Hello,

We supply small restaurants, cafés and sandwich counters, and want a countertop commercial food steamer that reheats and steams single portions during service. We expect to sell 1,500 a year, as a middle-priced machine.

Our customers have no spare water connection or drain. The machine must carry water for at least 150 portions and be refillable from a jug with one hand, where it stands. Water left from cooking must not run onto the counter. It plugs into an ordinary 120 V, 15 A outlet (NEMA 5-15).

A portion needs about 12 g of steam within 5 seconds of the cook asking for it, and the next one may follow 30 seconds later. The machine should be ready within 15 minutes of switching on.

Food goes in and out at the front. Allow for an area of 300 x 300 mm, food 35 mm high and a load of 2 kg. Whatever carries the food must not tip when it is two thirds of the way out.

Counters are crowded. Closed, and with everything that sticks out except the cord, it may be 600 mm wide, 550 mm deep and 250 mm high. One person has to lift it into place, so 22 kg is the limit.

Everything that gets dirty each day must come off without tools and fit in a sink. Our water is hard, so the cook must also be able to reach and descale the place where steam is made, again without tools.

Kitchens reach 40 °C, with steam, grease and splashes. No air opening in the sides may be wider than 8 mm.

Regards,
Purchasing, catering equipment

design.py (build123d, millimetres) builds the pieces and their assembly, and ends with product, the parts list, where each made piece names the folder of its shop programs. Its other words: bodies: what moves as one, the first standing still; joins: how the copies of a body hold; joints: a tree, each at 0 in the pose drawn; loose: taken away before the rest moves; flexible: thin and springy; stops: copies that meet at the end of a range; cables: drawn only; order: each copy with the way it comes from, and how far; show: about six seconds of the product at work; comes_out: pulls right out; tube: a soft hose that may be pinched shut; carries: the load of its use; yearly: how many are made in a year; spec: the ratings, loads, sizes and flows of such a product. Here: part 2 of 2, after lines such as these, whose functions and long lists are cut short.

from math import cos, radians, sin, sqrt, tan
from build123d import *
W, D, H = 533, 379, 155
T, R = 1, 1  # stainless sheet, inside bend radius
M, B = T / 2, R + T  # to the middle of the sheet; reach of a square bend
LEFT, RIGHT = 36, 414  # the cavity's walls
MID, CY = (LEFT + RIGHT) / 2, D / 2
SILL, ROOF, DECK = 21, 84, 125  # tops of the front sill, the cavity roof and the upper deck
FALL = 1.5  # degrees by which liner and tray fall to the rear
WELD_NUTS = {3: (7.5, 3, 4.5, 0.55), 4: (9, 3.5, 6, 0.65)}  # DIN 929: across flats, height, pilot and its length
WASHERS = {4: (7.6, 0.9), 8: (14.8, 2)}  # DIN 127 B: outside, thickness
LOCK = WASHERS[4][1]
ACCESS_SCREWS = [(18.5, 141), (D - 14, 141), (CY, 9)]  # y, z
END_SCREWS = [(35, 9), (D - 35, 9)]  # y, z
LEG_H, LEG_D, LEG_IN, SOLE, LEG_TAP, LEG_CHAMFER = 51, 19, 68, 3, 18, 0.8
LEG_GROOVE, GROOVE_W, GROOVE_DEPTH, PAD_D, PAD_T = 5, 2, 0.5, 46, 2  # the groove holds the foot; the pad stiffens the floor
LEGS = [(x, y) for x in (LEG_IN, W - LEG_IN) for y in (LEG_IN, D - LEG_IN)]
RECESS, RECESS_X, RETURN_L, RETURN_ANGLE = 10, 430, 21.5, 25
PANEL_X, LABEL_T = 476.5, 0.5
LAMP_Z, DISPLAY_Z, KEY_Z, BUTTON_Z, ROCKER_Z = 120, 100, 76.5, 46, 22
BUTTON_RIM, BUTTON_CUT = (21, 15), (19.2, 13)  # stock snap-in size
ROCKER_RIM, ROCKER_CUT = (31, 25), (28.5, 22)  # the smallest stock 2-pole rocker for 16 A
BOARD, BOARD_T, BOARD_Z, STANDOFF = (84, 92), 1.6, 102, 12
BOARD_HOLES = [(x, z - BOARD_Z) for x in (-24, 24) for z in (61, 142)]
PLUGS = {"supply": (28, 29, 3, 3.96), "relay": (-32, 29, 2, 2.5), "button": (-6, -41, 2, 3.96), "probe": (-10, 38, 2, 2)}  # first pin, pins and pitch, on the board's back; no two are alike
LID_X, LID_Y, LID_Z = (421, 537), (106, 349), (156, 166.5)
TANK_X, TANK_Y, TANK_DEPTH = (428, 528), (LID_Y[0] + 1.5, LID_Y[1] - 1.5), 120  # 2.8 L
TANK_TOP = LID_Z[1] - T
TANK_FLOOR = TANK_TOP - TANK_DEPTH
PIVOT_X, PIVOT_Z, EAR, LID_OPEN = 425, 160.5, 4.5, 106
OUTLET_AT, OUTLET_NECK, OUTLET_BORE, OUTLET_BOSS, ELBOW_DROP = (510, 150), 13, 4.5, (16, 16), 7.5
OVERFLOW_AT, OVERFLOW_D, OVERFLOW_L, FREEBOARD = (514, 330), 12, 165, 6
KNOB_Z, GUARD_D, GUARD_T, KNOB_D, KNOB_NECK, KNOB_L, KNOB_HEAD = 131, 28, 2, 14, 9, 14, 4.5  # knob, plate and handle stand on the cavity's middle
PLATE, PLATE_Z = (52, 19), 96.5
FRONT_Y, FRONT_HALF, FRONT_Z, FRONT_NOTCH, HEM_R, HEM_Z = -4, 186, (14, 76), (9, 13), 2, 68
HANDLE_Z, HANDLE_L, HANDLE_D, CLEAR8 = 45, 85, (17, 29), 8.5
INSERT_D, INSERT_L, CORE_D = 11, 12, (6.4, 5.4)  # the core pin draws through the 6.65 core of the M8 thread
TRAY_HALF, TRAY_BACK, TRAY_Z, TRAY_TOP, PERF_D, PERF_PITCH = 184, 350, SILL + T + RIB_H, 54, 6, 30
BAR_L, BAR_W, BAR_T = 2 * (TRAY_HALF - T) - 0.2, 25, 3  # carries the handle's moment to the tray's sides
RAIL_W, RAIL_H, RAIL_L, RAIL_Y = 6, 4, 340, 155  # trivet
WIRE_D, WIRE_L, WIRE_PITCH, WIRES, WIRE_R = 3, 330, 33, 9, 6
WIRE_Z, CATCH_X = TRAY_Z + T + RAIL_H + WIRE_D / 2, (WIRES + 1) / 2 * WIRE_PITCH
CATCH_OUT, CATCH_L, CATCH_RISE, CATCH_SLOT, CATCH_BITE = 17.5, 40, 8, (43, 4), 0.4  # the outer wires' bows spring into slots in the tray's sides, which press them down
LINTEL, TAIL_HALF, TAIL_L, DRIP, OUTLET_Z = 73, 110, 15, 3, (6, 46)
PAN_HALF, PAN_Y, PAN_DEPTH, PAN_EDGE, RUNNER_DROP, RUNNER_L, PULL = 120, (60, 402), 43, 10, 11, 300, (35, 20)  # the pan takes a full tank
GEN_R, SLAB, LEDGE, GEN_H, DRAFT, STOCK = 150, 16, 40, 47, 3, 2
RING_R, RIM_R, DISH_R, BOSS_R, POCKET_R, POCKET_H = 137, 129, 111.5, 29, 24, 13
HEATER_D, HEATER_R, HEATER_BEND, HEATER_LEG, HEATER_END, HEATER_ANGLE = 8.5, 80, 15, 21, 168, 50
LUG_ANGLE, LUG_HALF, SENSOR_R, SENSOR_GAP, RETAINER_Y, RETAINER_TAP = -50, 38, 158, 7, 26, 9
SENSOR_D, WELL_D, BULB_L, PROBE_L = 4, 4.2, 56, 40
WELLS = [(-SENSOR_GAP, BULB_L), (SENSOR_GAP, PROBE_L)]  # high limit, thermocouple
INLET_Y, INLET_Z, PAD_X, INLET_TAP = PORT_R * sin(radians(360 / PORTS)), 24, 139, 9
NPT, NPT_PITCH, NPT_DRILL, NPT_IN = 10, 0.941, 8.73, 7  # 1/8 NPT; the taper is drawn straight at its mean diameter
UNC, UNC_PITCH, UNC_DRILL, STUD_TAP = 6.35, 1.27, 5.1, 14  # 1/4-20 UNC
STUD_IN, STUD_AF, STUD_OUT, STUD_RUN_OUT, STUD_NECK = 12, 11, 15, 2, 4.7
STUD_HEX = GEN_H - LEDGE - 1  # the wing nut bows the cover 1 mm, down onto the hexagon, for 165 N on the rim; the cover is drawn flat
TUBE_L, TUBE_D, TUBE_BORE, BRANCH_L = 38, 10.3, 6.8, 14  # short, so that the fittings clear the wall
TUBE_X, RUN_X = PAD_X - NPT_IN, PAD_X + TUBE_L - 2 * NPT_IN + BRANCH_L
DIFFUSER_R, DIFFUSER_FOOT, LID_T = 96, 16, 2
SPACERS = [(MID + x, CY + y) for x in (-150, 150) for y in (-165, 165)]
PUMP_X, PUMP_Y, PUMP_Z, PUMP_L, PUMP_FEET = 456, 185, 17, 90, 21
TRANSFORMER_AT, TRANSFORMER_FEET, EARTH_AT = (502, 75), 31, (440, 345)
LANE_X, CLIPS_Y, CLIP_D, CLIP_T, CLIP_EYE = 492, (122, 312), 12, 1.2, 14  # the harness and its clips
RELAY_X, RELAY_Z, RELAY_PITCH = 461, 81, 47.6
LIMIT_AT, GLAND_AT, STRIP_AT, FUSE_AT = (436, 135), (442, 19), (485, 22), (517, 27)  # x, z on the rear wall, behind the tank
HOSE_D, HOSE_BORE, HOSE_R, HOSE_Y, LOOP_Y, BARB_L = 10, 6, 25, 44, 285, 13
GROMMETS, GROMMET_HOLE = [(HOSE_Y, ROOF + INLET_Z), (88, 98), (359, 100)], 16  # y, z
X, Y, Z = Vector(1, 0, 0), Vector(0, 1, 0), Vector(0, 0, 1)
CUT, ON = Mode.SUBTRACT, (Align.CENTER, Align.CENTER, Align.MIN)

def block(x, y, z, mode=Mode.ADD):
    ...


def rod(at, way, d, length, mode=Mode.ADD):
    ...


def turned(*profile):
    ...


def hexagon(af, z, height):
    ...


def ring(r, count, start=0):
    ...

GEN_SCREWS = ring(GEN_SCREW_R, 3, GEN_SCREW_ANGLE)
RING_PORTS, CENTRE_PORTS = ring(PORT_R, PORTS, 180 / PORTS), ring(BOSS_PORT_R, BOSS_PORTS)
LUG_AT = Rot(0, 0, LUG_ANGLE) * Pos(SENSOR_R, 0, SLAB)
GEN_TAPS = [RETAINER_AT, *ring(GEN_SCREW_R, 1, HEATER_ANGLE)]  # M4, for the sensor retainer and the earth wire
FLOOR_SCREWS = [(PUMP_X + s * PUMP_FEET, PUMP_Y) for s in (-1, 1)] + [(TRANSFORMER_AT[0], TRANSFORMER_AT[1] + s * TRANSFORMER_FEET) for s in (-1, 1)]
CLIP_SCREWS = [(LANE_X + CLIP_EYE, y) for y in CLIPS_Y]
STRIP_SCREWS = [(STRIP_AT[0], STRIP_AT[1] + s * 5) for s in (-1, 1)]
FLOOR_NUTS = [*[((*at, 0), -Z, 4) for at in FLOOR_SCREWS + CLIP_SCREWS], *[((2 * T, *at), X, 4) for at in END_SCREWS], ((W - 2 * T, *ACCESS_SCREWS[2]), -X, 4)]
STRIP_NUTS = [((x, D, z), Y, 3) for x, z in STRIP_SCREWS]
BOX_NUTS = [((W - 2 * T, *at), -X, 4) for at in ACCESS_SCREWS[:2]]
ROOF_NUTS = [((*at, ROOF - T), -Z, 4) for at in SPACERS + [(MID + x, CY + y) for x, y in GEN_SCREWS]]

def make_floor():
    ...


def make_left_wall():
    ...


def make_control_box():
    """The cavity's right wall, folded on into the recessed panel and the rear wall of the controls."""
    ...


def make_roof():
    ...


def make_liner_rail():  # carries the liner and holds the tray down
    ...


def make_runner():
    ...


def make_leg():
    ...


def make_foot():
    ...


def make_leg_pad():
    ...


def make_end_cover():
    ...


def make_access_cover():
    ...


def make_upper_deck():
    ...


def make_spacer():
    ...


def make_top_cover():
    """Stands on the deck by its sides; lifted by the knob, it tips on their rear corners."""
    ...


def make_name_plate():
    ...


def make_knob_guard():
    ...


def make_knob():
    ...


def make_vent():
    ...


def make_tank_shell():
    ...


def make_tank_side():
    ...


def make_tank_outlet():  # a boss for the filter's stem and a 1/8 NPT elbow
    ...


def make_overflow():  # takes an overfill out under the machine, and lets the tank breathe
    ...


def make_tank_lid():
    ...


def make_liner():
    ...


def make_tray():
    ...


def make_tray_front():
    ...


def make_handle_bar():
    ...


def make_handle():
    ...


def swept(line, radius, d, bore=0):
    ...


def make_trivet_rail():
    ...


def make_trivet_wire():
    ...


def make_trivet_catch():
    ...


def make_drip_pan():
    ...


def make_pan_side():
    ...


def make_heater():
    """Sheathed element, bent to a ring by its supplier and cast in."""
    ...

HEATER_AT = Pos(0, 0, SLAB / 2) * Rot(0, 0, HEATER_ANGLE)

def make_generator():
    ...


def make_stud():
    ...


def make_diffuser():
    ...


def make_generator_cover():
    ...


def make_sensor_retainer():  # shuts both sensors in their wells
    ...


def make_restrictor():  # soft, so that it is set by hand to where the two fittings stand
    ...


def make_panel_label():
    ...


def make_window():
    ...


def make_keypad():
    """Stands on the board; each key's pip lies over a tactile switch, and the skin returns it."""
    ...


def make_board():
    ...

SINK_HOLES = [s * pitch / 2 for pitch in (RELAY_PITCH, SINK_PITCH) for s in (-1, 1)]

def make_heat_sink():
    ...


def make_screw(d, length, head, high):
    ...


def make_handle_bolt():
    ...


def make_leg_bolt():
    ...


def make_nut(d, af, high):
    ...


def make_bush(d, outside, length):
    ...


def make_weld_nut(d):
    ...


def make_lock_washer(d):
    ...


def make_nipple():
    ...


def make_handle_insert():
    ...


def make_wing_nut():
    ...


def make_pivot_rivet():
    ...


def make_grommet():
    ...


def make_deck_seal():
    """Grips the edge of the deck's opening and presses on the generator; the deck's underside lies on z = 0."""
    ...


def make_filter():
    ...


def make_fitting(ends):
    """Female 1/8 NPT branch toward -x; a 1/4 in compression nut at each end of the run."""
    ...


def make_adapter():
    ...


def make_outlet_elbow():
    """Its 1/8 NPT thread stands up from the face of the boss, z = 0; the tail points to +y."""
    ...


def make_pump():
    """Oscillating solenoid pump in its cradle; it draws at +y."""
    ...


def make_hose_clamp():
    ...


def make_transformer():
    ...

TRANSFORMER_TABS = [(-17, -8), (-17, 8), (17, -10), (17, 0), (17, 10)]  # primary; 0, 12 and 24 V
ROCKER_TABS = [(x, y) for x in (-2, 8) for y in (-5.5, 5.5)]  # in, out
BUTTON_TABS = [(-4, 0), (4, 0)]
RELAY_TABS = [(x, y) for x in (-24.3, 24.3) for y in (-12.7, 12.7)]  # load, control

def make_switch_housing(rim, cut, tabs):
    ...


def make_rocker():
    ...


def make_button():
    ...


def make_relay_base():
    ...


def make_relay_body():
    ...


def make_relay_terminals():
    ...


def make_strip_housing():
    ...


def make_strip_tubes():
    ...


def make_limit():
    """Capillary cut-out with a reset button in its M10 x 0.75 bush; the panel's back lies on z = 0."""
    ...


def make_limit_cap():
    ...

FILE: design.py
def make_fuse_holder():
    """For a 1/2 in panel hole; its cap unscrews outside. The panel's face lies on z = 0."""
    with BuildPart() as holder:
        add(turned((0, -23), (4, -23), (4, -16), (5.5, -16), (5.5, -11), (6.35, -11), (6.35, 0), (8.5, 0), (8.5, 3), (6, 3), (6, 9), (0, 9)))
        block((-2.4, 2.4), (-0.4, 0.4), (-29, -23))
        block((-5.8, -5), (-2.4, 2.4), (-22, -14))
    return holder.part


def make_probe(length):
    with BuildPart() as probe:
        rod((0, 0, 0), -Y, SENSOR_D, length)
    return probe.part

def make_heater_terminal():
    with BuildPart() as terminal:
        rod((0, 0, 0), X, 7, 6)
        block((6, 16), (-3.15, 3.15), (-0.4, 0.4))
    return terminal.part


def make_boot():
    """Stretched over the heater's end, along z; it covers bead, tab and receptacle and closes on the lead."""
    r = HEATER_D / 2
    return turned((r - 0.15, -5), (r + 1.25, -5), (r + 1.25, 19), (2.7, 25), (1.5, 25), (1.5, 23), (r - 0.15, 18))


def make_wire_clip():
    z = CLIP_D / 2 + CLIP_T
    with BuildPart() as clip:
        rod((0, -5, z), Y, 2 * z, 10)
        block((0, CLIP_EYE + 5), (-5, 5), (0, 2 * CLIP_T))
        rod((0, -5, z), Y, CLIP_D, 10, CUT)
        rod((CLIP_EYE, 0, 0), Z, 4.4, 2 * CLIP_T, CUT)
    return clip.part


def make_gland():
    with BuildPart() as gland:
        add(turned((0, -8), (10, -8), (10, 0), (12, 0), (12, 20), (10.5, 24.5), (7.7, 27), (0, 27)))
        add(hexagon(25, 0, 6.5))
        add(hexagon(25, 7.5, 10))
        Hole(4.8)
    return gland.part


def make_ring_terminal():
    with BuildPart() as terminal:
        Cylinder(4.25, 0.8, align=ON)
        block((0, 9), (-1.7, 1.7), (0, 0.8))
        rod((7.8, 0, 2), X, 4.9, 10.5)
        rod((0, 0, 0), Z, 4.3, 1, CUT)
    return terminal.part


def make_plug():
    with BuildPart() as plug:
        for z, size in ((0, (26, 27)), (26, (16.6, 14.6))):
            with BuildSketch(Plane.XY.offset(z)):
                RectangleRounded(*size, 6)
        loft()
        rod((0, 0, 26), Z, 12.5, 20)
    return plug.part


def make_plug_pins():  # NEMA 5-15P
    with BuildPart() as pins:
        with Locations((-6.35, 5.2, -8.75), (6.35, 5.2, -8.75)):
            Box(1.52, 6.35, 17.5)
        rod((0, -6.7, 0), -Z, 4.75, 20.6)
    return pins.part


# Places
BODY = Pos(0, 0, LEG_H)
CAVITY = BODY * Pos(MID, 0, 0)
GEN = BODY * Pos(MID, CY, ROOF)
LUG = GEN * LUG_AT
SLOPE = CAVITY * Pos(0, B, SILL) * Rot(-FALL, 0, 0) * Pos(0, -B, -SILL)  # about the sill's rear edge
OUT, UP = (way.rotate(Axis.X, -FALL) for way in (-Y, Z))
TRIVET = SLOPE * Pos(0, TRAY_BACK / 2, WIRE_Z)


def facing(at, way, x_dir=None, on=BODY):
    return on * Plane(at, x_dir or (Y if abs(way.X) else X), way).location


ROCKER = facing((PANEL_X, RECESS - LABEL_T, ROCKER_Z), -Y)
BUTTON = facing((PANEL_X, RECESS - LABEL_T, BUTTON_Z), -Y)
PCB = facing((PANEL_X, RECESS + STANDOFF + BOARD_T, BOARD_Z), -Y)
RELAY = facing((RELAY_X, D, RELAY_Z), -Y, Z)
LIMIT = facing((LIMIT_AT[0], D - T, LIMIT_AT[1]), Y, Z)
STRIP = facing((STRIP_AT[0], D - T, STRIP_AT[1]), -Y, Z)
GLAND, FUSE = (facing((x, D, z), Y) for x, z in (GLAND_AT, FUSE_AT))
PLUG = facing((290, D + 85, 13.5 - LEG_H), X)
PUMP, TRANSFORMER, EARTH = (BODY * Pos(*at, T) for at in ((PUMP_X, PUMP_Y), TRANSFORMER_AT, EARTH_AT))
EARTH_STEP = LOCK + 3.2 + 0.8  # lock washer, nut, ring: the cord's earth has a nut of its own
EARTH_RINGS = [EARTH * Pos(0, 0, z) * Rot(0, 0, a) for z, a in ((EARTH_STEP - 0.8, 20), (2 * EARTH_STEP - 0.8, -70), (2 * EARTH_STEP, 130))]  # cord, pump, generator
EARTH_NUTS = [EARTH * Pos(0, 0, z) for z in (0, EARTH_STEP, 2 * EARTH_STEP + 0.8)]
GEN_EARTH = GEN * Pos(*GEN_TAPS[1], SLAB) * Rot(0, 0, HEATER_ANGLE)
TERMINALS = [GEN * HEATER_AT * Pos(HEATER_END, y, 0) for y in (-HEATER_LEG, HEATER_LEG)]
ADAPTER_END = (MID + RUN_X, CY - INLET_Y - 28.5, ROOF + INLET_Z)
OUTLET_END = TANK_FLOOR - T - OUTLET_BOSS[1]
# The suction hose lies in a flat loop, long enough to be clamped while the access cover is held up
SUCTION = [*[(OUTLET_AT[0], y, OUTLET_END - ELBOW_DROP) for y in (OUTLET_AT[1] + 6, LOOP_Y)], *[(PUMP_X, y, PUMP_Z) for y in (LOOP_Y, PUMP_Y + PUMP_L / 2 + 0.5)]]
SWING = 52  # the delivery hose swings out at 45 degrees, so that it meets the wall squarely
DELIVERY = [(PUMP_X, PUMP_Y - PUMP_L / 2 - 0.5, PUMP_Z), (PUMP_X, HOSE_Y, PUMP_Z),
            *[(x, y, ADAPTER_END[2]) for x, y in ((PUMP_X, HOSE_Y), (ADAPTER_END[0] - SWING, HOSE_Y), (ADAPTER_END[0], HOSE_Y + SWING))], ADAPTER_END]
HOSE_ENDS = [(SUCTION[0], Y, -X), (SUCTION[-1], Y, Z), (DELIVERY[0], -Y, Z), (DELIVERY[-1], -Y, Z)]

if __name__ == "__main__":
    leg, foot, runner, spacer, tank_side, pan_side = make_leg(), make_foot(), make_runner(), make_spacer(), make_tank_side(), make_pan_side()
    rail, wire, tube, rivet, grommet, clamp = make_trivet_rail(), make_trivet_wire(), make_nipple(), make_pivot_rivet(), make_grommet(), make_hose_clamp()
    m4 = {length: make_screw(4, length, 8, 3.1) for length in (8, 10, 20, 22, 45)}
    m3 = {length: make_screw(3, length, 5.6, 2.4) for length in (6, 12)}
    cover_screw, leg_screw, nut, standoff = make_screw(4, 8, 11, 2.4), make_leg_bolt(), make_nut(4, 7, 3.2), make_bush(3, 4.2, STANDOFF)
    terminal, ring_terminal, pad, washer = make_heater_terminal(), make_ring_terminal(), make_leg_pad(), make_lock_washer(4)
    liner_rail, catch, boot, clip = make_liner_rail(), make_trivet_catch(), make_boot(), make_wire_clip()
    weld_nut = {d: make_weld_nut(d) for d in WELD_NUTS}
    assembly = Compound(children=[
        BODY * make_floor(),  # Floor
        BODY * make_left_wall(),  # Left wall
        BODY * make_control_box(),  # Control box
        BODY * make_roof(),  # Cavity roof
        *[SLOPE * Pos(0, CY) * Rot(0, 0, a) * liner_rail for a in (180, 0)],  # Liner rail
        *[CAVITY * Pos(0, PAN_Y[0] + T + RUNNER_L / 2) * Rot(0, 0, a) * runner for a in (0, 180)],  # Pan runner
        *[BODY * Pos(*at) * leg for at in LEGS],  # Leg
        *[Pos(*at) * foot for at in LEGS],  # Foot
        *[BODY * Pos(*at, T) * pad for at in LEGS],  # Leg pad
        *[BODY * Pos(*at, T + PAD_T) * leg_screw for at in LEGS],  # Leg screw
        *[facing(at, way) * weld_nut[d] for at, way, d in FLOOR_NUTS + BOX_NUTS + ROOF_NUTS],  # Weld nut
        *[facing(at, way) * weld_nut[d] for at, way, d in STRIP_NUTS],  # Strip nut
        BODY * make_end_cover(),  # End cover
        BODY * make_access_cover(),  # Access cover
        *[facing((W, *at), X) * cover_screw for at in ACCESS_SCREWS],  # Cover screw
        *[facing((0, *at), -X) * cover_screw for at in END_SCREWS],  # Cover screw
        BODY * make_tank_shell(),  # Tank shell
        *[facing((x, sum(TANK_Y) / 2, TANK_FLOOR), X) * tank_side for x in (TANK_X[0], TANK_X[1] - T)],  # Tank side
        facing((*OUTLET_AT, TANK_FLOOR - T), -Z) * make_tank_outlet(),  # Tank outlet
        BODY * Pos(*OUTLET_AT, OUTLET_END) * make_outlet_elbow(),  # Outlet elbow
        BODY * Pos(*OVERFLOW_AT, TANK_TOP - FREEBOARD - OVERFLOW_L) * make_overflow(),  # Overflow pipe
        BODY * Pos(*OUTLET_AT, TANK_FLOOR) * make_filter(),  # Filter
        BODY * make_tank_lid(),  # Tank lid
        *[facing((PIVOT_X, y, PIVOT_Z), way) * rivet for y, way in zip(LID_Y, (Y, -Y))],  # Pivot rivet
        GEN * make_generator(),  # Generator
        GEN * HEATER_AT * make_heater(),  # Heater
        *[at * terminal for at in TERMINALS],  # Heater terminal
        *[at * Rot(0, 90, 0) * boot for at in TERMINALS],  # Terminal boot
        *[GEN * Pos(*at, SLAB) * washer for at in GEN_SCREWS],  # Lock washer
        *[GEN * Pos(*at, SLAB + LOCK) * m4[22] for at in GEN_SCREWS],  # Generator screw
        GEN * Pos(0, 0, LEDGE) * make_stud(),  # Stud
        GEN * Pos(0, 0, SLAB) * make_diffuser(),  # Diffuser
        GEN * Pos(0, 0, GEN_H) * make_generator_cover(),  # Generator cover

        GEN * Pos(0, 0, GEN_H + LID_T) * make_wing_nut(),  # Wing nut
        LUG * Pos(-SENSOR_GAP, LUG_HALF, -SLAB / 2) * make_probe(BULB_L),  # Limit bulb
        LUG * Pos(SENSOR_GAP, LUG_HALF, -SLAB / 2) * make_probe(PROBE_L),  # Thermocouple
        LUG * make_sensor_retainer(),  # Sensor retainer
        LUG * Pos(0, RETAINER_Y, T) * m4[8],  # Retainer screw
        *[GEN * Pos(TUBE_X, y, INLET_Z) * Rot(0, 90, 0) * tube for y in (-INLET_Y, INLET_Y)],  # Generator tube
        GEN * Pos(RUN_X, -INLET_Y, INLET_Z) * make_fitting((-1, 1)),  # Tee
        GEN * Pos(RUN_X, INLET_Y, INLET_Z) * make_fitting((-1,)),  # Elbow
        GEN * Pos(RUN_X, 0, INLET_Z) * Rot(90, 0, 0) * make_restrictor(),  # Restrictor
        GEN * Pos(RUN_X, -INLET_Y, INLET_Z) * Rot(90, 0, 0) * make_adapter(),  # Barb adapter
        BODY * swept(SUCTION, HOSE_R, HOSE_D, HOSE_BORE),  # Suction hose
        BODY * swept(DELIVERY, HOSE_R, HOSE_D, HOSE_BORE),  # Delivery hose
        *[facing(at, way, ears) * Pos(0, 0, 4.5) * clamp for at, way, ears in HOSE_ENDS],  # Hose clamp
        *[facing((RIGHT, *at), X) * grommet for at in GROMMETS],  # Grommet
        *[BODY * Pos(*at, ROOF) * spacer for at in SPACERS],  # Spacer
        BODY * make_upper_deck(),  # Upper deck
        BODY * Pos(MID, CY, DECK - T) * make_deck_seal(),  # Deck seal
        *[BODY * Pos(*at, DECK) * m4[45] for at in SPACERS],  # Deck screw
        CAVITY * make_top_cover(),  # Top cover

        facing((MID, 0, PLATE_Z), -Y) * make_name_plate(),  # Name plate
        facing((MID, 0, KNOB_Z), -Y) * make_knob_guard(),  # Knob guard
        facing((MID, -GUARD_T, KNOB_Z), -Y) * make_knob(),  # Knob
        facing((MID, -GUARD_T, KNOB_Z), Y) * make_bush(4, 5, -6),  # Knob insert
        facing((MID, T, KNOB_Z), Y) * washer,  # Lock washer
        facing((MID, T + LOCK, KNOB_Z), Y) * m4[10],  # Knob screw
        CAVITY * make_vent(),  # Steam vent
        SLOPE * make_liner(),  # Liner
        SLOPE * make_tray(),  # Tray
        SLOPE * make_tray_front(),  # Tray front
        facing((0, FRONT_Y, HANDLE_Z), -Y, on=SLOPE) * make_handle(),  # Handle
        facing((0, FRONT_Y, HANDLE_Z), Y, on=SLOPE) * make_handle_insert(),  # Handle insert
        facing((0, FRONT_Y + 2 * T + BAR_T / 2, HANDLE_Z), X, Z, on=SLOPE) * make_handle_bar(),  # Handle bar
        facing((0, FRONT_Y + 2 * T + BAR_T, HANDLE_Z), Y, on=SLOPE) * make_lock_washer(8),  # Handle washer
        facing((0, FRONT_Y + 2 * T + BAR_T + WASHERS[8][1], HANDLE_Z), Y, on=SLOPE) * make_handle_bolt(),  # Handle bolt
        *[facing((0, y, -(RAIL_H + WIRE_D) / 2), X, on=TRIVET) * rail for y in (-RAIL_Y, RAIL_Y)],  # Trivet rail
        *[TRIVET * at * Rot(90, 0, 0) * wire for at in GridLocations(WIRE_PITCH, 0, WIRES, 1)],  # Trivet wire
        *[TRIVET * at * Rot(0, -CATCH_RISE, 0) * catch for at in PolarLocations(CATCH_X, 2)],  # Trivet catch
        CAVITY * make_drip_pan(),  # Drip pan
        *[CAVITY * Pos(0, sum(PAN_Y) / 2) * Rot(0, 0, a) * pan_side for a in (0, 180)],  # Pan side
        BODY * make_panel_label(),  # Panel label
        facing((PANEL_X, RECESS + T, DISPLAY_Z + 7), Y) * make_window(),  # Display window
        PCB * Pos(0, KEY_Z - BOARD_Z, BOARD_T) * make_keypad(),  # Keypad
        PCB * make_board(),  # Control board
        *[facing((PANEL_X + x, RECESS, BOARD_Z + z), Y) * standoff for x, z in BOARD_HOLES],  # Standoff
        *[PCB * Pos(*at) * Rot(180, 0, 0) * m3[6] for at in BOARD_HOLES],  # Board screw
        ROCKER * make_switch_housing(ROCKER_RIM, ROCKER_CUT, ROCKER_TABS),  # Power switch
        ROCKER * Pos(0, 0, 1) * Rot(0, -8, 0) * make_rocker(),  # Power rocker
        BUTTON * make_switch_housing(BUTTON_RIM, BUTTON_CUT, BUTTON_TABS),  # Operate switch
        BUTTON * make_button(),  # Operate button
        PUMP * make_pump(),  # Pump
        TRANSFORMER * make_transformer(),  # Transformer
        *[BODY * Pos(*at, T + 1.5) * washer for at in FLOOR_SCREWS],  # Lock washer
        *[BODY * Pos(*at, T + 1.5 + LOCK) * m4[8] for at in FLOOR_SCREWS],  # Mounting screw
        *[facing((RELAY_X, D - T, RELAY_Z + z), -Y) * m4[8] for z in SINK_HOLES[2:]],  # Mounting screw
        BODY * Pos(RELAY_X, D, RELAY_Z) * make_heat_sink(),  # Heat sink
        RELAY * make_relay_base(),  # Relay base
        RELAY * make_relay_body(),  # Relay body
        RELAY * make_relay_terminals(),  # Relay terminals
        *[RELAY * Pos(x, 0, 3) * m4[10] for x in SINK_HOLES[:2]],  # Relay screw
        LIMIT * make_limit(),  # High limit
        LIMIT * Pos(0, 0, T) * make_nut(10, 16, 5),  # Limit nut
        LIMIT * Pos(0, 0, T + 5) * make_limit_cap(),  # Reset cap
        STRIP * make_strip_housing(),  # Terminal strip
        STRIP * make_strip_tubes(),  # Strip tubes
        *[facing((x, D - T - 7.4, z), -Y) * m3[12] for x, z in STRIP_SCREWS],  # Strip screw
        EARTH * Pos(0, 0, -T) * Rot(180, 0, 0) * m4[20],  # Earth stud
        *[at * washer for at in (*EARTH_NUTS, GEN_EARTH)],  # Lock washer
        *[at * Pos(0, 0, LOCK) * nut for at in EARTH_NUTS],  # Earth nut
        *[at * ring_terminal for at in (*EARTH_RINGS, GEN_EARTH * Pos(0, 0, LOCK))],  # Earth ring terminal
        GEN_EARTH * Pos(0, 0, LOCK + 0.8) * m4[8],  # Earth screw
        *[BODY * Pos(LANE_X, y, T) * clip for y in CLIPS_Y],  # Wire clip
        *[BODY * Pos(*at, T + 2 * CLIP_T) * cover_screw for at in CLIP_SCREWS],  # Clip screw
        FUSE * make_fuse_holder(),  # Fuse holder
        FUSE * Pos(0, 0, -T - 3) * make_nut(12.7, 16, 3),  # Fuse holder nut
        GLAND * make_gland(),  # Cable gland
        GLAND * Pos(0, 0, -T - 6) * make_nut(20, 26, 6),  # Gland locknut
        PLUG * make_plug(),  # Plug
        PLUG * make_plug_pins(),  # Plug pins
    ])


def spot(place, *at):
    return tuple((place * Pos(*at)).position)


def lead(d, colour, *points):
    """A wire from terminal to terminal; points in between are given on the body."""
    p = [Vector(points[0]), *[Vector(at) + Z * LEG_H for at in points[1:-1]], Vector(points[-1])]
    ways = [((b - a).normalized() + (c - b).normalized()).normalized() for a, b, c in zip(p, p[1:], p[2:])]
    ways = [(p[1] - p[0]).normalized(), *ways, (p[-1] - p[-2]).normalized()]
    return {"d": d, "finish": colour, "through": [["frame", tuple(at), tuple(way)] for at, way in zip(p, ways)]}


def harness():
    strip_in, strip_out = ([spot(STRIP, x, y, 3.9) for x in (-10, 0, 10)] for y in (7, -7))  # earth, neutral, live
    in_l, in_n, out_l, out_n = (spot(ROCKER, *at, -25) for at in ROCKER_TABS)
    load_1, load_2, control_4, control_3 = (spot(RELAY, *at, 17.5) for at in RELAY_TABS)  # 3 is plus, and lies on the side of 2
    pri_l, pri_n, sec_0, sec_12, sec_24 = (spot(TRANSFORMER, *at, 43.5) for at in TRANSFORMER_TABS)
    pump_1, pump_2, pump_earth = (spot(PUMP, 21, y, PUMP_Z - T) for y in (14, 22, 30))
    limit_1, limit_2 = (spot(LIMIT, x, 24, -14) for x in (-7, 7))
    heater_1, heater_2 = ([*[spot(BODY.inverse() * at, x, 0, 0) for x in (34, 26)], spot(at, 15, 0, 0)] for at in TERMINALS)  # straight in through the boots
    fuse_in, fuse_out = spot(FUSE, 0, 0, -28), spot(FUSE, -5.8, 0, -21)
    earth_1, earth_2, earth_3, gen_earth = (spot(at, 17, 0, 2) for at in (*EARTH_RINGS, GEN_EARTH * Pos(0, 0, LOCK)))
    bulb, probe = (spot(LUG, x, LUG_HALF, -SLAB / 2) for x, _ in WELLS)
    pin = {name: [spot(PCB, x + k * pitch, y, -1) for k in range(count)] for name, (x, y, count, pitch) in PLUGS.items()}
    cord_end, (gx, gz) = spot(GLAND, 0, 0, -10), GLAND_AT
    pair_start, pair_end = spot(BODY, 456, 48, 124), spot(BODY, 496, 358, 92)
    (_, _), (sy, sz), (hy, hz) = GROMMETS

    def wall(y, z):  # through a grommet, toward the generator
        return [(RIGHT + 6, y, z), (RIGHT - 6, y, z)]

    # The bundle runs from rear to front through both clips; none of it lies beside the tank
    lane = [[(LANE_X + x, y, T + CLIP_T + CLIP_D / 2 + z) for y in (CLIPS_Y[1] + 20, *CLIPS_Y[::-1], CLIPS_Y[0] - 8)] + [(474 + x, 100, 10 + z)] for x, z in [(0, 0), *ring(3.3, 6)]]
    return [
        lead(9.6, "black rubber", spot(PLUG, 0, 0, 45), (365, D + 85, -36), (415, D + 76, -8), (gx, D + 48, gz), (gx, D + 32, gz), cord_end),  # drawn shorter than its 1.8 m
        # 14 AWG, with insulated receptacles. Live: switch, high limit, relay, heater
        *[lead(3, colour, cord_end, (gx + 8, 360, 15 + 4 * k), (464, 368, 12 + 10 * k), (471, 374, 12 + 10 * k), strip_in[k]) for k, colour in enumerate(("green plastic", "white plastic", "black plastic"))],
        lead(3, "green plastic", strip_out[0], (499, 373, 12), (498, 362, 12), (470, 356, 9), earth_1),
        lead(3, "green plastic", earth_3, (423, 364, 24), (419, 367, 80), (422, 363, 100), *wall(hy + 3, hz + 1), (390, 366, 106), (368, 363, 108), (342, 329, 105), gen_earth),
        lead(3, "black plastic", strip_out[2], (500, 373, 32), (502, 360, 28), *lane[1], (473, 55, 15), in_l),
        lead(3, "white plastic", strip_out[1], (500, 373, 22), (499, 358, 18), *lane[2], (474, 58, 26), in_n),
        lead(3, "black plastic", out_l, (484, 44, 17), (478, 56, 12), *lane[0][::-1], (504, 352, 20), (506, 360, 50), (498, 364, 120), (472, 364, 141), limit_2),
        lead(3, "black plastic", limit_1, (472, 364, 127), (491, 363, 112), (491, 362, 56), (484, 361, 45), (474, 361, 47), load_1),
        lead(3, "white plastic", out_n, (483, 46, 27), (476, 58, 19), *lane[3][::-1], (478, 352, 24), (440, 358, 42), (426, 360, 84), *wall(hy + 1, hz - 3),
             (390, 368, 94), (362, 372, 92), *heater_2[1:]),  # the generator's three leads have glass-braided silicone for 250 C
        lead(3, "black plastic", load_2, (448, 362, 47), (437, 364, 48), (435, 362, 72), (430, 357, 84), *wall(hy - 2, hz - 2), (396, 352, 94), *heater_1),
        # 18 AWG: the fused transformer, and the pump
        lead(2, "black plastic", limit_2, (474, 361, 145), (504, 362, 122), (518, 360, 60), (518, 357, 41), (518, 349, 34), fuse_in),
        lead(2, "black plastic", fuse_out, (508, 353, 22), *lane[6], (476, 80, 30), (480, 66, 52), pri_l),
        lead(2, "white plastic", out_n, (483, 42, 34), (481, 50, 57), (485, 80, 56), pri_n),
        lead(2, "orange plastic", sec_24, (519, 88, 52), (524, 99, 46), (518, 114, 34), (496, 130, 32), (490, 192, 30), (484, 200, 19), pump_1),
        lead(2, "red plastic", pump_2, (485, 207, 22), (484, 190, 37), (468, 112, 37), (468, 98, 44), (490, 60, 105), (512, 40, 131), pin["supply"][2]),
        lead(2, "green plastic", pump_earth, (482, 221, 15), (476, 255, 7), (470, 285, 6), (450, 308, 11), earth_2),
        # 22 AWG, rated 300 V: board, relay input, operate button; then the thermocouple
        lead(1.5, "brown plastic", sec_12, (519, 73, 58), (508, 55, 108), (504, 38, 131), pin["supply"][0]),
        lead(1.5, "brown plastic", sec_0, (519, 63, 58), (512, 52, 108), (508, 38, 131), pin["supply"][1]),
        lead(3, "grey plastic", pair_start, (466, 58, 110), (466, 80, 30), *lane[4][::-1], (494, 354, 30), (496, 358, 50), pair_end),  # sheathed, as it runs with the mains
        *[lead(1.5, colour, start, (446 + 4 * k, 40, 130), pair_start) for k, (colour, start) in enumerate(zip(("red plastic", "yellow plastic"), pin["relay"]))],
        lead(1.5, "red plastic", pair_end, (496, 357, 108), (478, 358, 116), (449, 360, 115), control_3),
        lead(1.5, "yellow plastic", pair_end, (492, 358, 104), (485, 361, 113), (475, 361, 114), control_4),
        *[lead(1.5, "blue plastic", spot(BUTTON, *at, -25), (PANEL_X + at[0], 44, 50), (PANEL_X + at[0] - 3, 40, 62), end) for at, end in zip(BUTTON_TABS, pin["button"])],
        *[lead(0.9, colour, probe, spot(BODY.inverse() * LUG, SENSOR_GAP, LUG_HALF + 10, k / 2 - SLAB / 2), (385, 94 + k, 94), *wall(sy + k, sz)[::-1], (456, 56 + k, 128),
               (468.5 + 2 * k, 38, 139), pin["probe"][i]) for i, (k, colour) in enumerate(((-1, "yellow plastic"), (1, "red plastic")))],
        lead(1.5, "copper", bulb, spot(BODY.inverse() * LUG, -SENSOR_GAP, LUG_HALF + 12, -SLAB / 2), (385, 135, 90), (396, 200, 90), (398, 320, 92), (400, 348, 101), *wall(hy - 2, hz + 3)[::-1],
             (424, 353, 114), spot(LIMIT, -8, -8, -22)),
    ]


def copies(name, count):
    return [f"{name}-{k + 1}" for k in range(count)]


def put(names, way=Z, travel=40, **more):
    """A step of assembly: copies (a piece's only copy by its bare name) and the way they come from."""
    names = [names] if isinstance(names, str) else names
    return {"put": [n if n[0] == "@" or n[-1].isdigit() else n + "-1" for n in names], **(more if "path" in more else {"from": tuple(way), "travel": travel, **more})}


def joined(kind, first, *others):
    return [[n if n[-1].isdigit() else n + "-1" for n in (first, other)] + [kind] for other in others]


def made(material, finish, *names):
    return {n: {"folder": n.lower().replace(" ", "_"), "material": material, "finish": finish, **({"threads": THREADS[n]} if n in THREADS else {})} for n in names}


def bought(name, material, finish, grams, *threads):
    return {"bought": name, "material": material, "finish": finish, "grams": grams, **({"threads": list(threads)} if threads else {})}


def thread(male, d, pitch, start, end):
    return {"male": male, "d": d, "pitch": pitch, "from": start, "to": end}


SS, STEEL = "stainless steel 304", "stainless steel"
SCREWS = {"Leg screw": "ISO4017 M5x16", "Generator screw": "ISO7045 M4x22", "Retainer screw": "ISO7045 M4x8", "Deck screw": "ISO7045 M4x45", "Knob screw": "ISO7045 M4x10",
          "Handle bolt": "ISO7380 M8x16", "Board screw": "ISO7045 M3x6", "Mounting screw": "ISO7045 M4x8", "Relay screw": "ISO7045 M4x10", "Strip screw": "ISO7045 M3x12",
          "Earth stud": "ISO7045 M4x20", "Earth screw": "ISO7045 M4x8", "Earth nut": "ISO4032 M4", "Limit nut": "ISO4035 M10x0.75", "Standoff": f"STANDOFF M3x{STANDOFF}"}
HEATER, SWITCH, PUSH = "cast-in tubular heater 120 V 1410 W, ring 160", "lit rocker switch 31 x 25, cut-out 28.5 x 22, 2-pole, 16 A, 125 V", "momentary push button 21 x 15, cut-out 19.2 x 13, 24 V 1 A"
SSR, CUT_OUT = "solid state relay 40 A, 24 to 380 V AC, control 3 to 32 V DC", "capillary high-limit thermostat 220 C, 20 A, manual reset thermal cut-out"
BLOCK, GRIP, CORD = "terminal strip, 3 poles, 4 mm2, 450 V, 32 A", "cable gland M20 x 1.5, cable 7 to 13 mm, nylon, IP68", "moulded NEMA 5-15P plug on 1.8 m of SJT 14/3 mains cord, 125 V 15 A"
BRANCH = thread(False, NPT, NPT_PITCH, (-BRANCH_L, 0, 0), (10 - BRANCH_L, 0, 0))

THREADS = {
    "Tank outlet": [thread(False, NPT, NPT_PITCH, (0, 0, OUTLET_BOSS[1]), (0, 0, OUTLET_BOSS[1] - INLET_TAP))],
    "Stud": [thread(True, UNC, UNC_PITCH, (0, 0, -STUD_IN), (0, 0, -STUD_RUN_OUT)), thread(True, UNC, UNC_PITCH, (0, 0, STUD_HEX + STUD_RUN_OUT), (0, 0, STUD_HEX + STUD_OUT))],
    "Generator": [thread(False, UNC, UNC_PITCH, (0, 0, LEDGE), (0, 0, LEDGE - STUD_TAP)),
                  *[thread(False, NPT, NPT_PITCH, (PAD_X, y, INLET_Z), (PAD_X - INLET_TAP, y, INLET_Z)) for y in (-INLET_Y, INLET_Y)]],
}
TRAY_OUT = TRAY_BACK + 10
NUTS, WASHER = copies("Weld nut", len(FLOOR_NUTS + BOX_NUTS + ROOF_NUTS)), copies("Lock washer", 12)
ON_FLOOR, ON_BOX, ON_ROOF = NUTS[:len(FLOOR_NUTS)], NUTS[len(FLOOR_NUTS):-len(ROOF_NUTS)], NUTS[-len(ROOF_NUTS):]
GRID = copies("Trivet wire", WIRES) + copies("Trivet catch", 2)
WELL_WAY, HEATER_WAY = (Vector(*ring(1, 1, a)[0]) for a in (LUG_ANGLE + 90, HEATER_ANGLE))

product = {
    "name": "Countertop food steamer",
    "yearly": 1500,
    "pieces": {
        **made(SS, STEEL, "Floor", "Left wall", "Control box", "Cavity roof", "Pan runner", "End cover", "Access cover", "Tank shell", "Tank side", "Tank outlet", "Tank lid",
               "Diffuser", "Generator cover", "Sensor retainer", "Spacer", "Upper deck", "Top cover", "Steam vent", "Liner", "Tray", "Tray front",
               "Handle bar", "Trivet rail", "Trivet wire", "Drip pan", "Pan side", "Leg pad", "Liner rail", "Overflow pipe"),
        "Trivet catch": {"folder": "trivet_catch", "material": SS, "finish": STEEL, "flexible": True},
        **made("copper", "copper", "Restrictor"),
        **made("stainless steel 303", STEEL, "Leg", "Stud"),
        **made("aluminium A356", "aluminium", "Generator"),
        **made("aluminium 6063-T6", "black anodised aluminium", "Heat sink"),
        **made("bakelite", "black plastic", "Handle"),
        **made("PA6-GF30", "black plastic", "Knob", "Knob guard"),
        **made("rubber EPDM", "black rubber", "Foot"),
        **made("silicone", "light grey plastic", "Keypad"),
        **made("PET", "dark grey plastic", "Panel label"),
        **made("copolyester", "dark grey plastic", "Name plate"),
        **made("PC", "clear", "Display window"),
        **made("FR4", "green plastic", "Control board"),  # its controller's firmware is left out
        **{name: {"bought": size, "material": STEEL, "finish": STEEL} for name, size in SCREWS.items()},
        "Knob insert": {"bought": "INSERT M4x6"},
        "Handle insert": bought(f"knurled mould-in insert M8, {INSERT_D} x {INSERT_L}, brass", "brass", "brass", 5, thread(False, 8, 1.25, (0, 0, 0), (0, 0, -INSERT_L))),
        **{name: bought(f"hexagon weld nut M{d}, DIN 929, stainless", STEEL, STEEL, d / 3, thread(False, d, pitch, (0, 0, -WELD_NUTS[d][3]), (0, 0, WELD_NUTS[d][1] - WELD_NUTS[d][3])))
           for name, d, pitch in (("Weld nut", 4, 0.7), ("Strip nut", 3, 0.5))},
        "Lock washer": bought("spring lock washer M4, DIN 127 B, 4.1 x 7.6 x 0.9, stainless", STEEL, STEEL, 0.2),

        "Handle washer": bought("spring lock washer M8, DIN 127 B, 8.1 x 14.8 x 2, stainless", STEEL, STEEL, 1.6),
        "Generator tube": bought("pipe nipple 1/8 NPT x 1 1/2 in, stainless", STEEL, STEEL, 13, *[thread(True, NPT, NPT_PITCH, (0, 0, z), (0, 0, z + NPT_IN + 1)) for z in (0, TUBE_L - NPT_IN - 1)]),
        "Fuse holder": bought("panel fuse holder with time-lag fuse 5 x 20, 0.5 A 250 V", "phenolic plastic", "black plastic", 8, thread(True, 12.7, 1.06, (0, 0, 0), (0, 0, -11))),
        "Fuse holder nut": bought("panel nut 1/2-24, stainless", STEEL, STEEL, 3, thread(False, 12.7, 1.06, (0, 0, 0), (0, 0, 3))),
        **{name: bought("truss head screw M4 x 8, stainless", STEEL, STEEL, 2, thread(True, 4, 0.7, (0, 0, 0), (0, 0, -8))) for name in ("Cover screw", "Clip screw")},
        "Wire clip": {**bought("nylon P-clip 12 mm, 10 wide, M4, black", "pa6", "black plastic", 1), "flexible": True},
        "Terminal boot": bought("silicone terminal boot, bore 8.2 x 30, 250 C", "silicone", "red rubber", 1),
        "Deck seal": bought("silicone edge trim 8 x 4 for 1 mm sheet, 875 long, joined to a ring, 250 C", "silicone", "red rubber", 27),
        "Outlet elbow": bought("elbow hose barb fitting 1/8 NPT, hose 6 mm, stainless", STEEL, STEEL, 16, thread(True, NPT, NPT_PITCH, (0, 0, -1), (0, 0, NPT_IN))),
        "Wing nut": bought("wing nut 1/4-20, stainless", STEEL, STEEL, 5, thread(False, UNC, UNC_PITCH, (0, 0, 0), (0, 0, 5))),
        "Pivot rivet": bought("shoulder rivet 4 x 1.8, shank 3, stainless", STEEL, STEEL, 0.5),
        "Filter": bought("tank strainer 18, stainless mesh on a 4.3 stem", STEEL, STEEL, 6),
        "Heater": bought(HEATER, "stainless steel 321", STEEL, 170),
        "Heater terminal": bought(HEATER, "steel, nickel-plated", "nickel", 2),
        "Thermocouple": bought("thermocouple type K, probe 4 x 40", STEEL, STEEL, 5),
        "Limit bulb": bought("sensing bulb 4 x 56 of the high-limit thermostat", "copper", "copper", 6),  # one unit with the high limit, on its capillary; listed apart
        "High limit": bought(CUT_OUT, "phenolic plastic", "white plastic", 55, thread(True, 10, 0.75, (0, 0, 0), (0, 0, 11))),
        "Reset cap": bought("screw cap M10 x 0.75 for a reset button", "pa6", "black plastic", 1, thread(False, 10, 0.75, (0, 0, 0), (0, 0, 8))),
        "Tee": bought("female branch tee 1/8 NPT x 1/4 compression, bored through, lead-free brass", "brass", "brass", 50, BRANCH),
        "Elbow": bought("female elbow 1/8 NPT x 1/4 compression, lead-free brass", "brass", "brass", 40, BRANCH),
        "Barb adapter": bought("tube stub adapter 1/4 in to hose barb 6, lead-free brass", "brass", "brass", 7),
        "Suction hose": {**bought("silicone hose 6 x 10, 215 long", "silicone", "white plastic", 12), "tube": HOSE_D},
        "Delivery hose": {**bought("silicone hose 6 x 10, 305 long", "silicone", "white plastic", 18), "tube": HOSE_D},
        "Hose clamp": {**bought("spring band hose clamp 10", "spring steel", "zinc steel", 1), "flexible": True},
        "Grommet": bought("rubber grommet for a 16 mm hole, 16 x 12, 1 mm panel, silicone", "silicone", "black rubber", 1),
        "Pump": bought("oscillating solenoid water pump 24 V AC 18 W with diodes and check valves of 0.1 bar, 14 ml/s, in cradle", STEEL, "dark grey", 260),
        "Transformer": bought("safety transformer 120 V / 12-24 V 30 VA with thermal fuse", "steel", "dark grey", 550),
        "Power switch": bought(SWITCH, "pa66", "black plastic", 9),
        "Power rocker": bought(SWITCH, "pc", "red plastic", 2),
        "Operate switch": bought(PUSH, "pa66", "black plastic", 6),
        "Operate button": bought(PUSH, "pc", "green plastic", 1),
        "Relay base": bought(SSR, "aluminium", "aluminium", 20),
        "Relay body": bought(SSR, "white plastic, potted", "white plastic", 75),
        "Relay terminals": bought(SSR, "brass, nickel plated", "nickel", 8),
        "Terminal strip": bought(BLOCK, "pa6", "white plastic", 5),
        "Strip tubes": bought(BLOCK, "brass", "brass", 5),
        "Earth ring terminal": bought("uninsulated earth ring lug M4, 14 AWG", "copper, tinned", "tin", 1),
        "Cable gland": bought(GRIP, "pa6", "black plastic", 13, thread(True, 20, 1.5, (0, 0, 0), (0, 0, -8))),
        "Gland locknut": bought("locknut M20 x 1.5, nylon", "pa6", "black plastic", 2, thread(False, 20, 1.5, (0, 0, 0), (0, 0, 6))),
        "Plug": bought(CORD, "pvc", "black", 20),
        "Plug pins": bought(CORD, "brass", "brass", 7),
    },
    "bodies": {
        "frame": ["Floor-1"],
        "tray": ["Tray-1", "Tray front-1", "Handle-1", "Handle insert-1", "Handle bar-1", "Handle washer-1", "Handle bolt-1", *copies("Trivet rail", 2), *GRID],
        "lid": ["Tank lid-1"],
        "cover": ["Top cover-1", "Name plate-1", "Knob guard-1", "Knob-1", "Knob insert-1", WASHER[3], "Knob screw-1"],
        "pan": ["Drip pan-1", *copies("Pan side", 2)],
        "rocker": ["Power rocker-1"],
        "button": ["Operate button-1"],
    },
    "joins": [
        # spot, seam and projection welds; neutral-curing (alkoxy) silicone sealant, food grade, for 250 C, shuts the roof's seams and beds generator and heat sink, and is not drawn
        *joined("weld", "Floor", "Left wall", "Control box", "Cavity roof", *copies("Pan runner", 2)),
        *joined("weld", "Cavity roof", "Left wall", "Control box"), *joined("weld", "Left wall", "Liner rail-1"), *joined("weld", "Control box", "Liner rail-2"),
        *joined("weld", "Floor", *ON_FLOOR, *copies("Leg pad", 4)), *joined("weld", "Control box", *ON_BOX, *copies("Strip nut", 2)), *joined("weld", "Cavity roof", *ON_ROOF),
        *joined("weld", "Tray", "Tray front"),
        *[j for rail in copies("Trivet rail", 2) for j in joined("weld", rail, *GRID)],
        # TIG seams and tacks
        *joined("weld", "Tray", "Handle bar"),
        *[[f"Leg pad-{k}", f"Leg screw-{k}", "weld"] for k in (1, 2, 3, 4)],  # legs go on with thread lock, pipe threads with sealant; neither is drawn
        *joined("weld", "Tank shell", *copies("Tank side", 2), "Tank outlet", "Overflow pipe", "Access cover"),
        *joined("weld", "Access cover", *copies("Tank side", 2)),
        *joined("weld", "Drip pan", *copies("Pan side", 2)),
        *joined("overmould", "Generator", "Heater"),  # cast in
        *joined("overmould", "Handle", "Handle insert"),
        *joined("stake", "Tank shell", *copies("Pivot rivet", 2)),
        *joined("press", "Knob", "Knob insert"),  # knurled and set with heat
        *joined("press", "Control box", *copies("Standoff", 4)),  # self-clinching
        *[[f"Leg-{k}", f"Foot-{k}", "press"] for k in (1, 2, 3, 4)],
        *joined("crimp", "Tee", "Restrictor", "Barb adapter"), *joined("crimp", "Elbow", "Restrictor"),  # ferrules under compression nuts
        *joined("press", "Suction hose", "Outlet elbow", "Pump"), *joined("press", "Delivery hose", "Pump", "Barb adapter"),  # stretched over barbs
        *joined("clamp", "Suction hose", "Hose clamp-1", "Hose clamp-2"), *joined("clamp", "Delivery hose", "Hose clamp-3", "Hose clamp-4"),
        *joined("snap", "Control box", "Power switch", "Operate switch", *copies("Grommet", 3)), *joined("snap", "Upper deck", "Deck seal"), *joined("snap", "Tray", *copies("Trivet catch", 2)),
        *joined("press", "Heater", *copies("Terminal boot", 2)),
        *joined("glue", "Control box", "Panel label", "Display window"), *joined("glue", "Top cover", "Name plate"),
        *joined("rests", "Filter", "Tank shell"), *joined("rests", "Diffuser", "Generator"), *joined("rests", "Liner", *copies("Liner rail", 2)),
        *joined("rests", "Steam vent", "Floor"),  # lies on the rear wall, held by four hooks
        *[j for rail in copies("Trivet rail", 2) for j in joined("rests", rail, "Tray")],
    ],
    "joints": [
        {"name": "tray", "type": "slide", "on": "frame", "moves": "tray", "at": spot(SLOPE, 0, 0, TRAY_Z), "axis": tuple(OUT), "range": [0, TRAY_OUT], "comes_out": True},
        {"name": "lid", "type": "hinge", "on": "frame", "moves": "lid", "at": spot(BODY, PIVOT_X, LID_Y[0], PIVOT_Z), "axis": [0, -1, 0], "range": [0, LID_OPEN]},
        {"name": "cover", "type": "slide", "on": "frame", "moves": "cover", "at": spot(CAVITY, 0, CY, H), "axis": [0, 0, 1], "range": [0, 200], "loose": True},
        {"name": "pan", "type": "slide", "on": "frame", "moves": "pan", "at": spot(CAVITY, 0, PAN_Y[0], -RUNNER_DROP), "axis": [0, -1, 0], "range": [0, PAN_Y[1] - PAN_Y[0]], "comes_out": True},
        {"name": "power", "type": "hinge", "on": "frame", "moves": "rocker", "at": spot(ROCKER, 0, 0, 1), "axis": [0, 0, 1], "range": [0, 16]},
        {"name": "operate", "type": "slide", "on": "frame", "moves": "button", "at": spot(BUTTON, 0, 0, 0), "axis": [0, 1, 0], "range": [0, 2]},
    ],
    "stops": [
        {"joint": "tray", "at": 0, "between": ["Tray front-1", "Liner-1"]},
        {"joint": "lid", "at": 0, "between": ["Tank lid-1", "Tank shell-1"]},
        {"joint": "lid", "at": LID_OPEN, "between": ["Tank lid-1", "Access cover-1"]},
        {"joint": "pan", "at": 0, "between": ["Drip pan-1", "Pan runner-1"]},
    ],
    "cables": harness(),
    "order": [
        put("Floor"), *[put(nut, way, 10) for nut, (_, way, _) in zip(ON_FLOOR, FLOOR_NUTS)], put(copies("Leg pad", 4)), put(copies("Leg screw", 4)),
        put(copies("Pan runner", 2), -Z), {"group": "wall", "steps": [put("Left wall"), put("Liner rail-1", X)]}, put("@wall", Z, 160),
        {"group": "box", "steps": [put("Control box"), put(ON_BOX, -X, 10), put(copies("Strip nut", 2), Y, 10), put("Liner rail-2", -X)]}, put("@box", Z, 160),
        {"group": "roof", "steps": [put("Cavity roof"), put(ON_ROOF, -Z)]}, put("@roof", Z, 90),
        put(copies("Leg", 4), -Z), put(copies("Foot", 4), -Z),
        put(copies("Standoff", 4), -Y, 15), put("Panel label", -Y), put("Display window", Y, 20), put("Keypad", Y, 20), put("Control board", Y, 20), put(copies("Board screw", 4), path=[(0, 30, 0), (0, 0, 120)]),
        put(["Power switch", "Power rocker"], -Y), put(["Operate switch", "Operate button"], -Y), put(copies("Grommet", 3), X, 10),
        {"group": "generator", "steps": [
            put("Heater"), put("Generator"), put(copies("Heater terminal", 2), HEATER_WAY), put(copies("Terminal boot", 2), HEATER_WAY), put("Stud"), put(copies("Generator tube", 2), X), put(["Tee", "Elbow"], X),
            put("Restrictor", -Y, 110), put("Barb adapter", -Y), put("Thermocouple", WELL_WAY, 60), put(WASHER[11]), put("Earth ring terminal-4"), put("Earth screw")]},
        put("@generator", Z, 90), put(WASHER[:3]), put(copies("Generator screw", 3)),
        put("Transformer", Z, 160), put("Pump", Z, 160), put(WASHER[4:8], Z, 12), put(copies("Mounting screw", 4), Z, 12),
        put(["Terminal strip", "Strip tubes"], path=[(0, -20, 0), (0, 0, 160)]), put(copies("Strip screw", 2), path=[(0, -30, 0), (0, 0, 160)]), put(copies("Wire clip", 2), Z, 160), put(copies("Clip screw", 2), Z, 12),
        put("Earth stud", -Z), put(WASHER[8]), put("Earth nut-1"), put("Earth ring terminal-1"), put(WASHER[9]), put("Earth nut-2"), put("Earth ring terminal-2"), put("Earth ring terminal-3"), put(WASHER[10]), put("Earth nut-3"),
        put("Fuse holder", Y, 50), put("Fuse holder nut", path=[(0, -45, 0), (0, 0, 140)]),
        {"group": "relay", "steps": [put("Heat sink"), put(["Relay base", "Relay body", "Relay terminals"], -Y), put(copies("Relay screw", 2), -Y)]},  # the relay lies on thermal paste, which is not drawn
        put("@relay", Y), put(["Mounting screw-5", "Mounting screw-6"], path=[(0, -30, 0), (0, 0, 130)]),
        put("High limit", -Y, 20), put("Limit nut", Y), put("Reset cap", Y),
        put("Limit bulb", path=[tuple(WELL_WAY * (BULB_L + 2)), tuple(WELL_WAY.cross(Z) * 26), tuple(WELL_WAY * -30), (0, 0, 90)]), put("Sensor retainer", Z, 90), put("Retainer screw"),  # the bulb comes through the rear grommet
        put("Cable gland", Y), put("Gland locknut", path=[(0, -10, 0), (0, 0, 15), (0, -20, 0), (0, 0, 140)]), put(["Plug", "Plug pins"]),
        put("Delivery hose", in_place="threaded"), put(["Hose clamp-3", "Hose clamp-4"], along="Delivery hose-1"),  # clamps go on a hose before it goes on its barbs
        put("Suction hose", Y, 20), put(["Hose clamp-1", "Hose clamp-2"], along="Suction hose-1"),
        put(copies("Spacer", 4)), {"group": "deck", "steps": [put("Upper deck"), put("Deck seal")]}, put("@deck", Z, 80), put(copies("Deck screw", 4), Z, 50),
        {"group": "tank", "steps": [
            {"group": "vessel", "steps": [put("Tank shell"), put("Tank outlet", -Z), put("Overflow pipe", -Z, 130), put("Tank side-1", -X), put("Tank side-2", X)]},
            put("Access cover"), put("@vessel", Z, 180), put("Outlet elbow", -Z), put("Filter", Z, 140), put("Tank lid"), put("Pivot rivet-1", -Y, 10), put("Pivot rivet-2", Y, 10)]},
        put("@tank", Z, 180),  # the hose is pushed on and clamped with the tank held up, and its loop then settles
        put(copies("Cover screw", 3), X), put("End cover", Z, 160), put(["Cover screw-4", "Cover screw-5"], -X),
        put("Diffuser", Z, 60), put("Generator cover"), put("Wing nut"),
        put("Liner", path=[tuple(UP * (DRIP + 1)), tuple(OUT * (D + 30))]), put("Steam vent", path=[(0, 0, 6.5), (0, 40, 0)]),
        {"group": "top cover", "steps": [put("Top cover"), put("Name plate", -Y), put("Knob guard", -Y),
                                         {"group": "knob", "steps": [put("Knob"), put("Knob insert", Y)]}, put("@knob", -Y), put(WASHER[3], Y), put("Knob screw", Y)]},
        put("@top cover", Z, 90),
        {"group": "drip pan", "steps": [put("Drip pan"), put("Pan side-1", X), put("Pan side-2", -X)]}, put("@drip pan", -Y, 410),
        {"group": "tray", "steps": [
            put("Tray"), put("Tray front", OUT), put("Handle bar", UP), {"group": "handle", "steps": [put("Handle insert"), put("Handle", OUT)]}, put("@handle", OUT),
            put("Handle washer", -OUT), put("Handle bolt", -OUT),
            {"group": "trivet", "steps": [put(copies("Trivet rail", 2)), put(GRID, UP)]}, put("@trivet", UP, 60)]},
        put("@tray", OUT, TRAY_OUT + 10),
    ],
    "show": [
        {"move": {"lid": LID_OPEN}, "seconds": 0.9}, {"move": {"lid": 0}, "seconds": 0.7}, {"move": {"power": 16}, "seconds": 0.3}, {"light": True, "seconds": 0.5},
        {"move": {"tray": 230}, "seconds": 1.4}, {"move": {"tray": 0}, "seconds": 1.2}, {"move": {"operate": 2}, "seconds": 0.3}, {"move": {"operate": 0}, "seconds": 0.7},
    ],
    "carries": [{"on": ["Tray-1"], "newtons": 25}],
    "spec": {
        "volts": 120, "watts": 1440, "hot": {"Generator-1": 190, "Heater-1": 240},
        "size": [None, None, LID_Z[1] + LEG_H],
        "flows": [  # the tank is open to the air; the pump sends its water to both inlets; the steam goes down the ports into the open cavity
            {"of": "water", "bar": 0, "in": spot(BODY, sum(TANK_X) / 2, sum(TANK_Y) / 2, TANK_TOP - 1.5), "out": spot(BODY, *SUCTION[-1]), "bore": 2},
            *[{"of": "water", "bar": 0.5, "in": spot(BODY, *DELIVERY[0]), "out": spot(GEN, DISH_R + 4, y, INLET_Z), "bore": 2} for y in (-INLET_Y, INLET_Y)],
            {"of": "steam", "bar": 0, "in": spot(GEN, HEATER_R, 0, INLET_Z), "out": spot(GEN, *RING_PORTS[0], SLAB), "bore": 4}],
    },
}
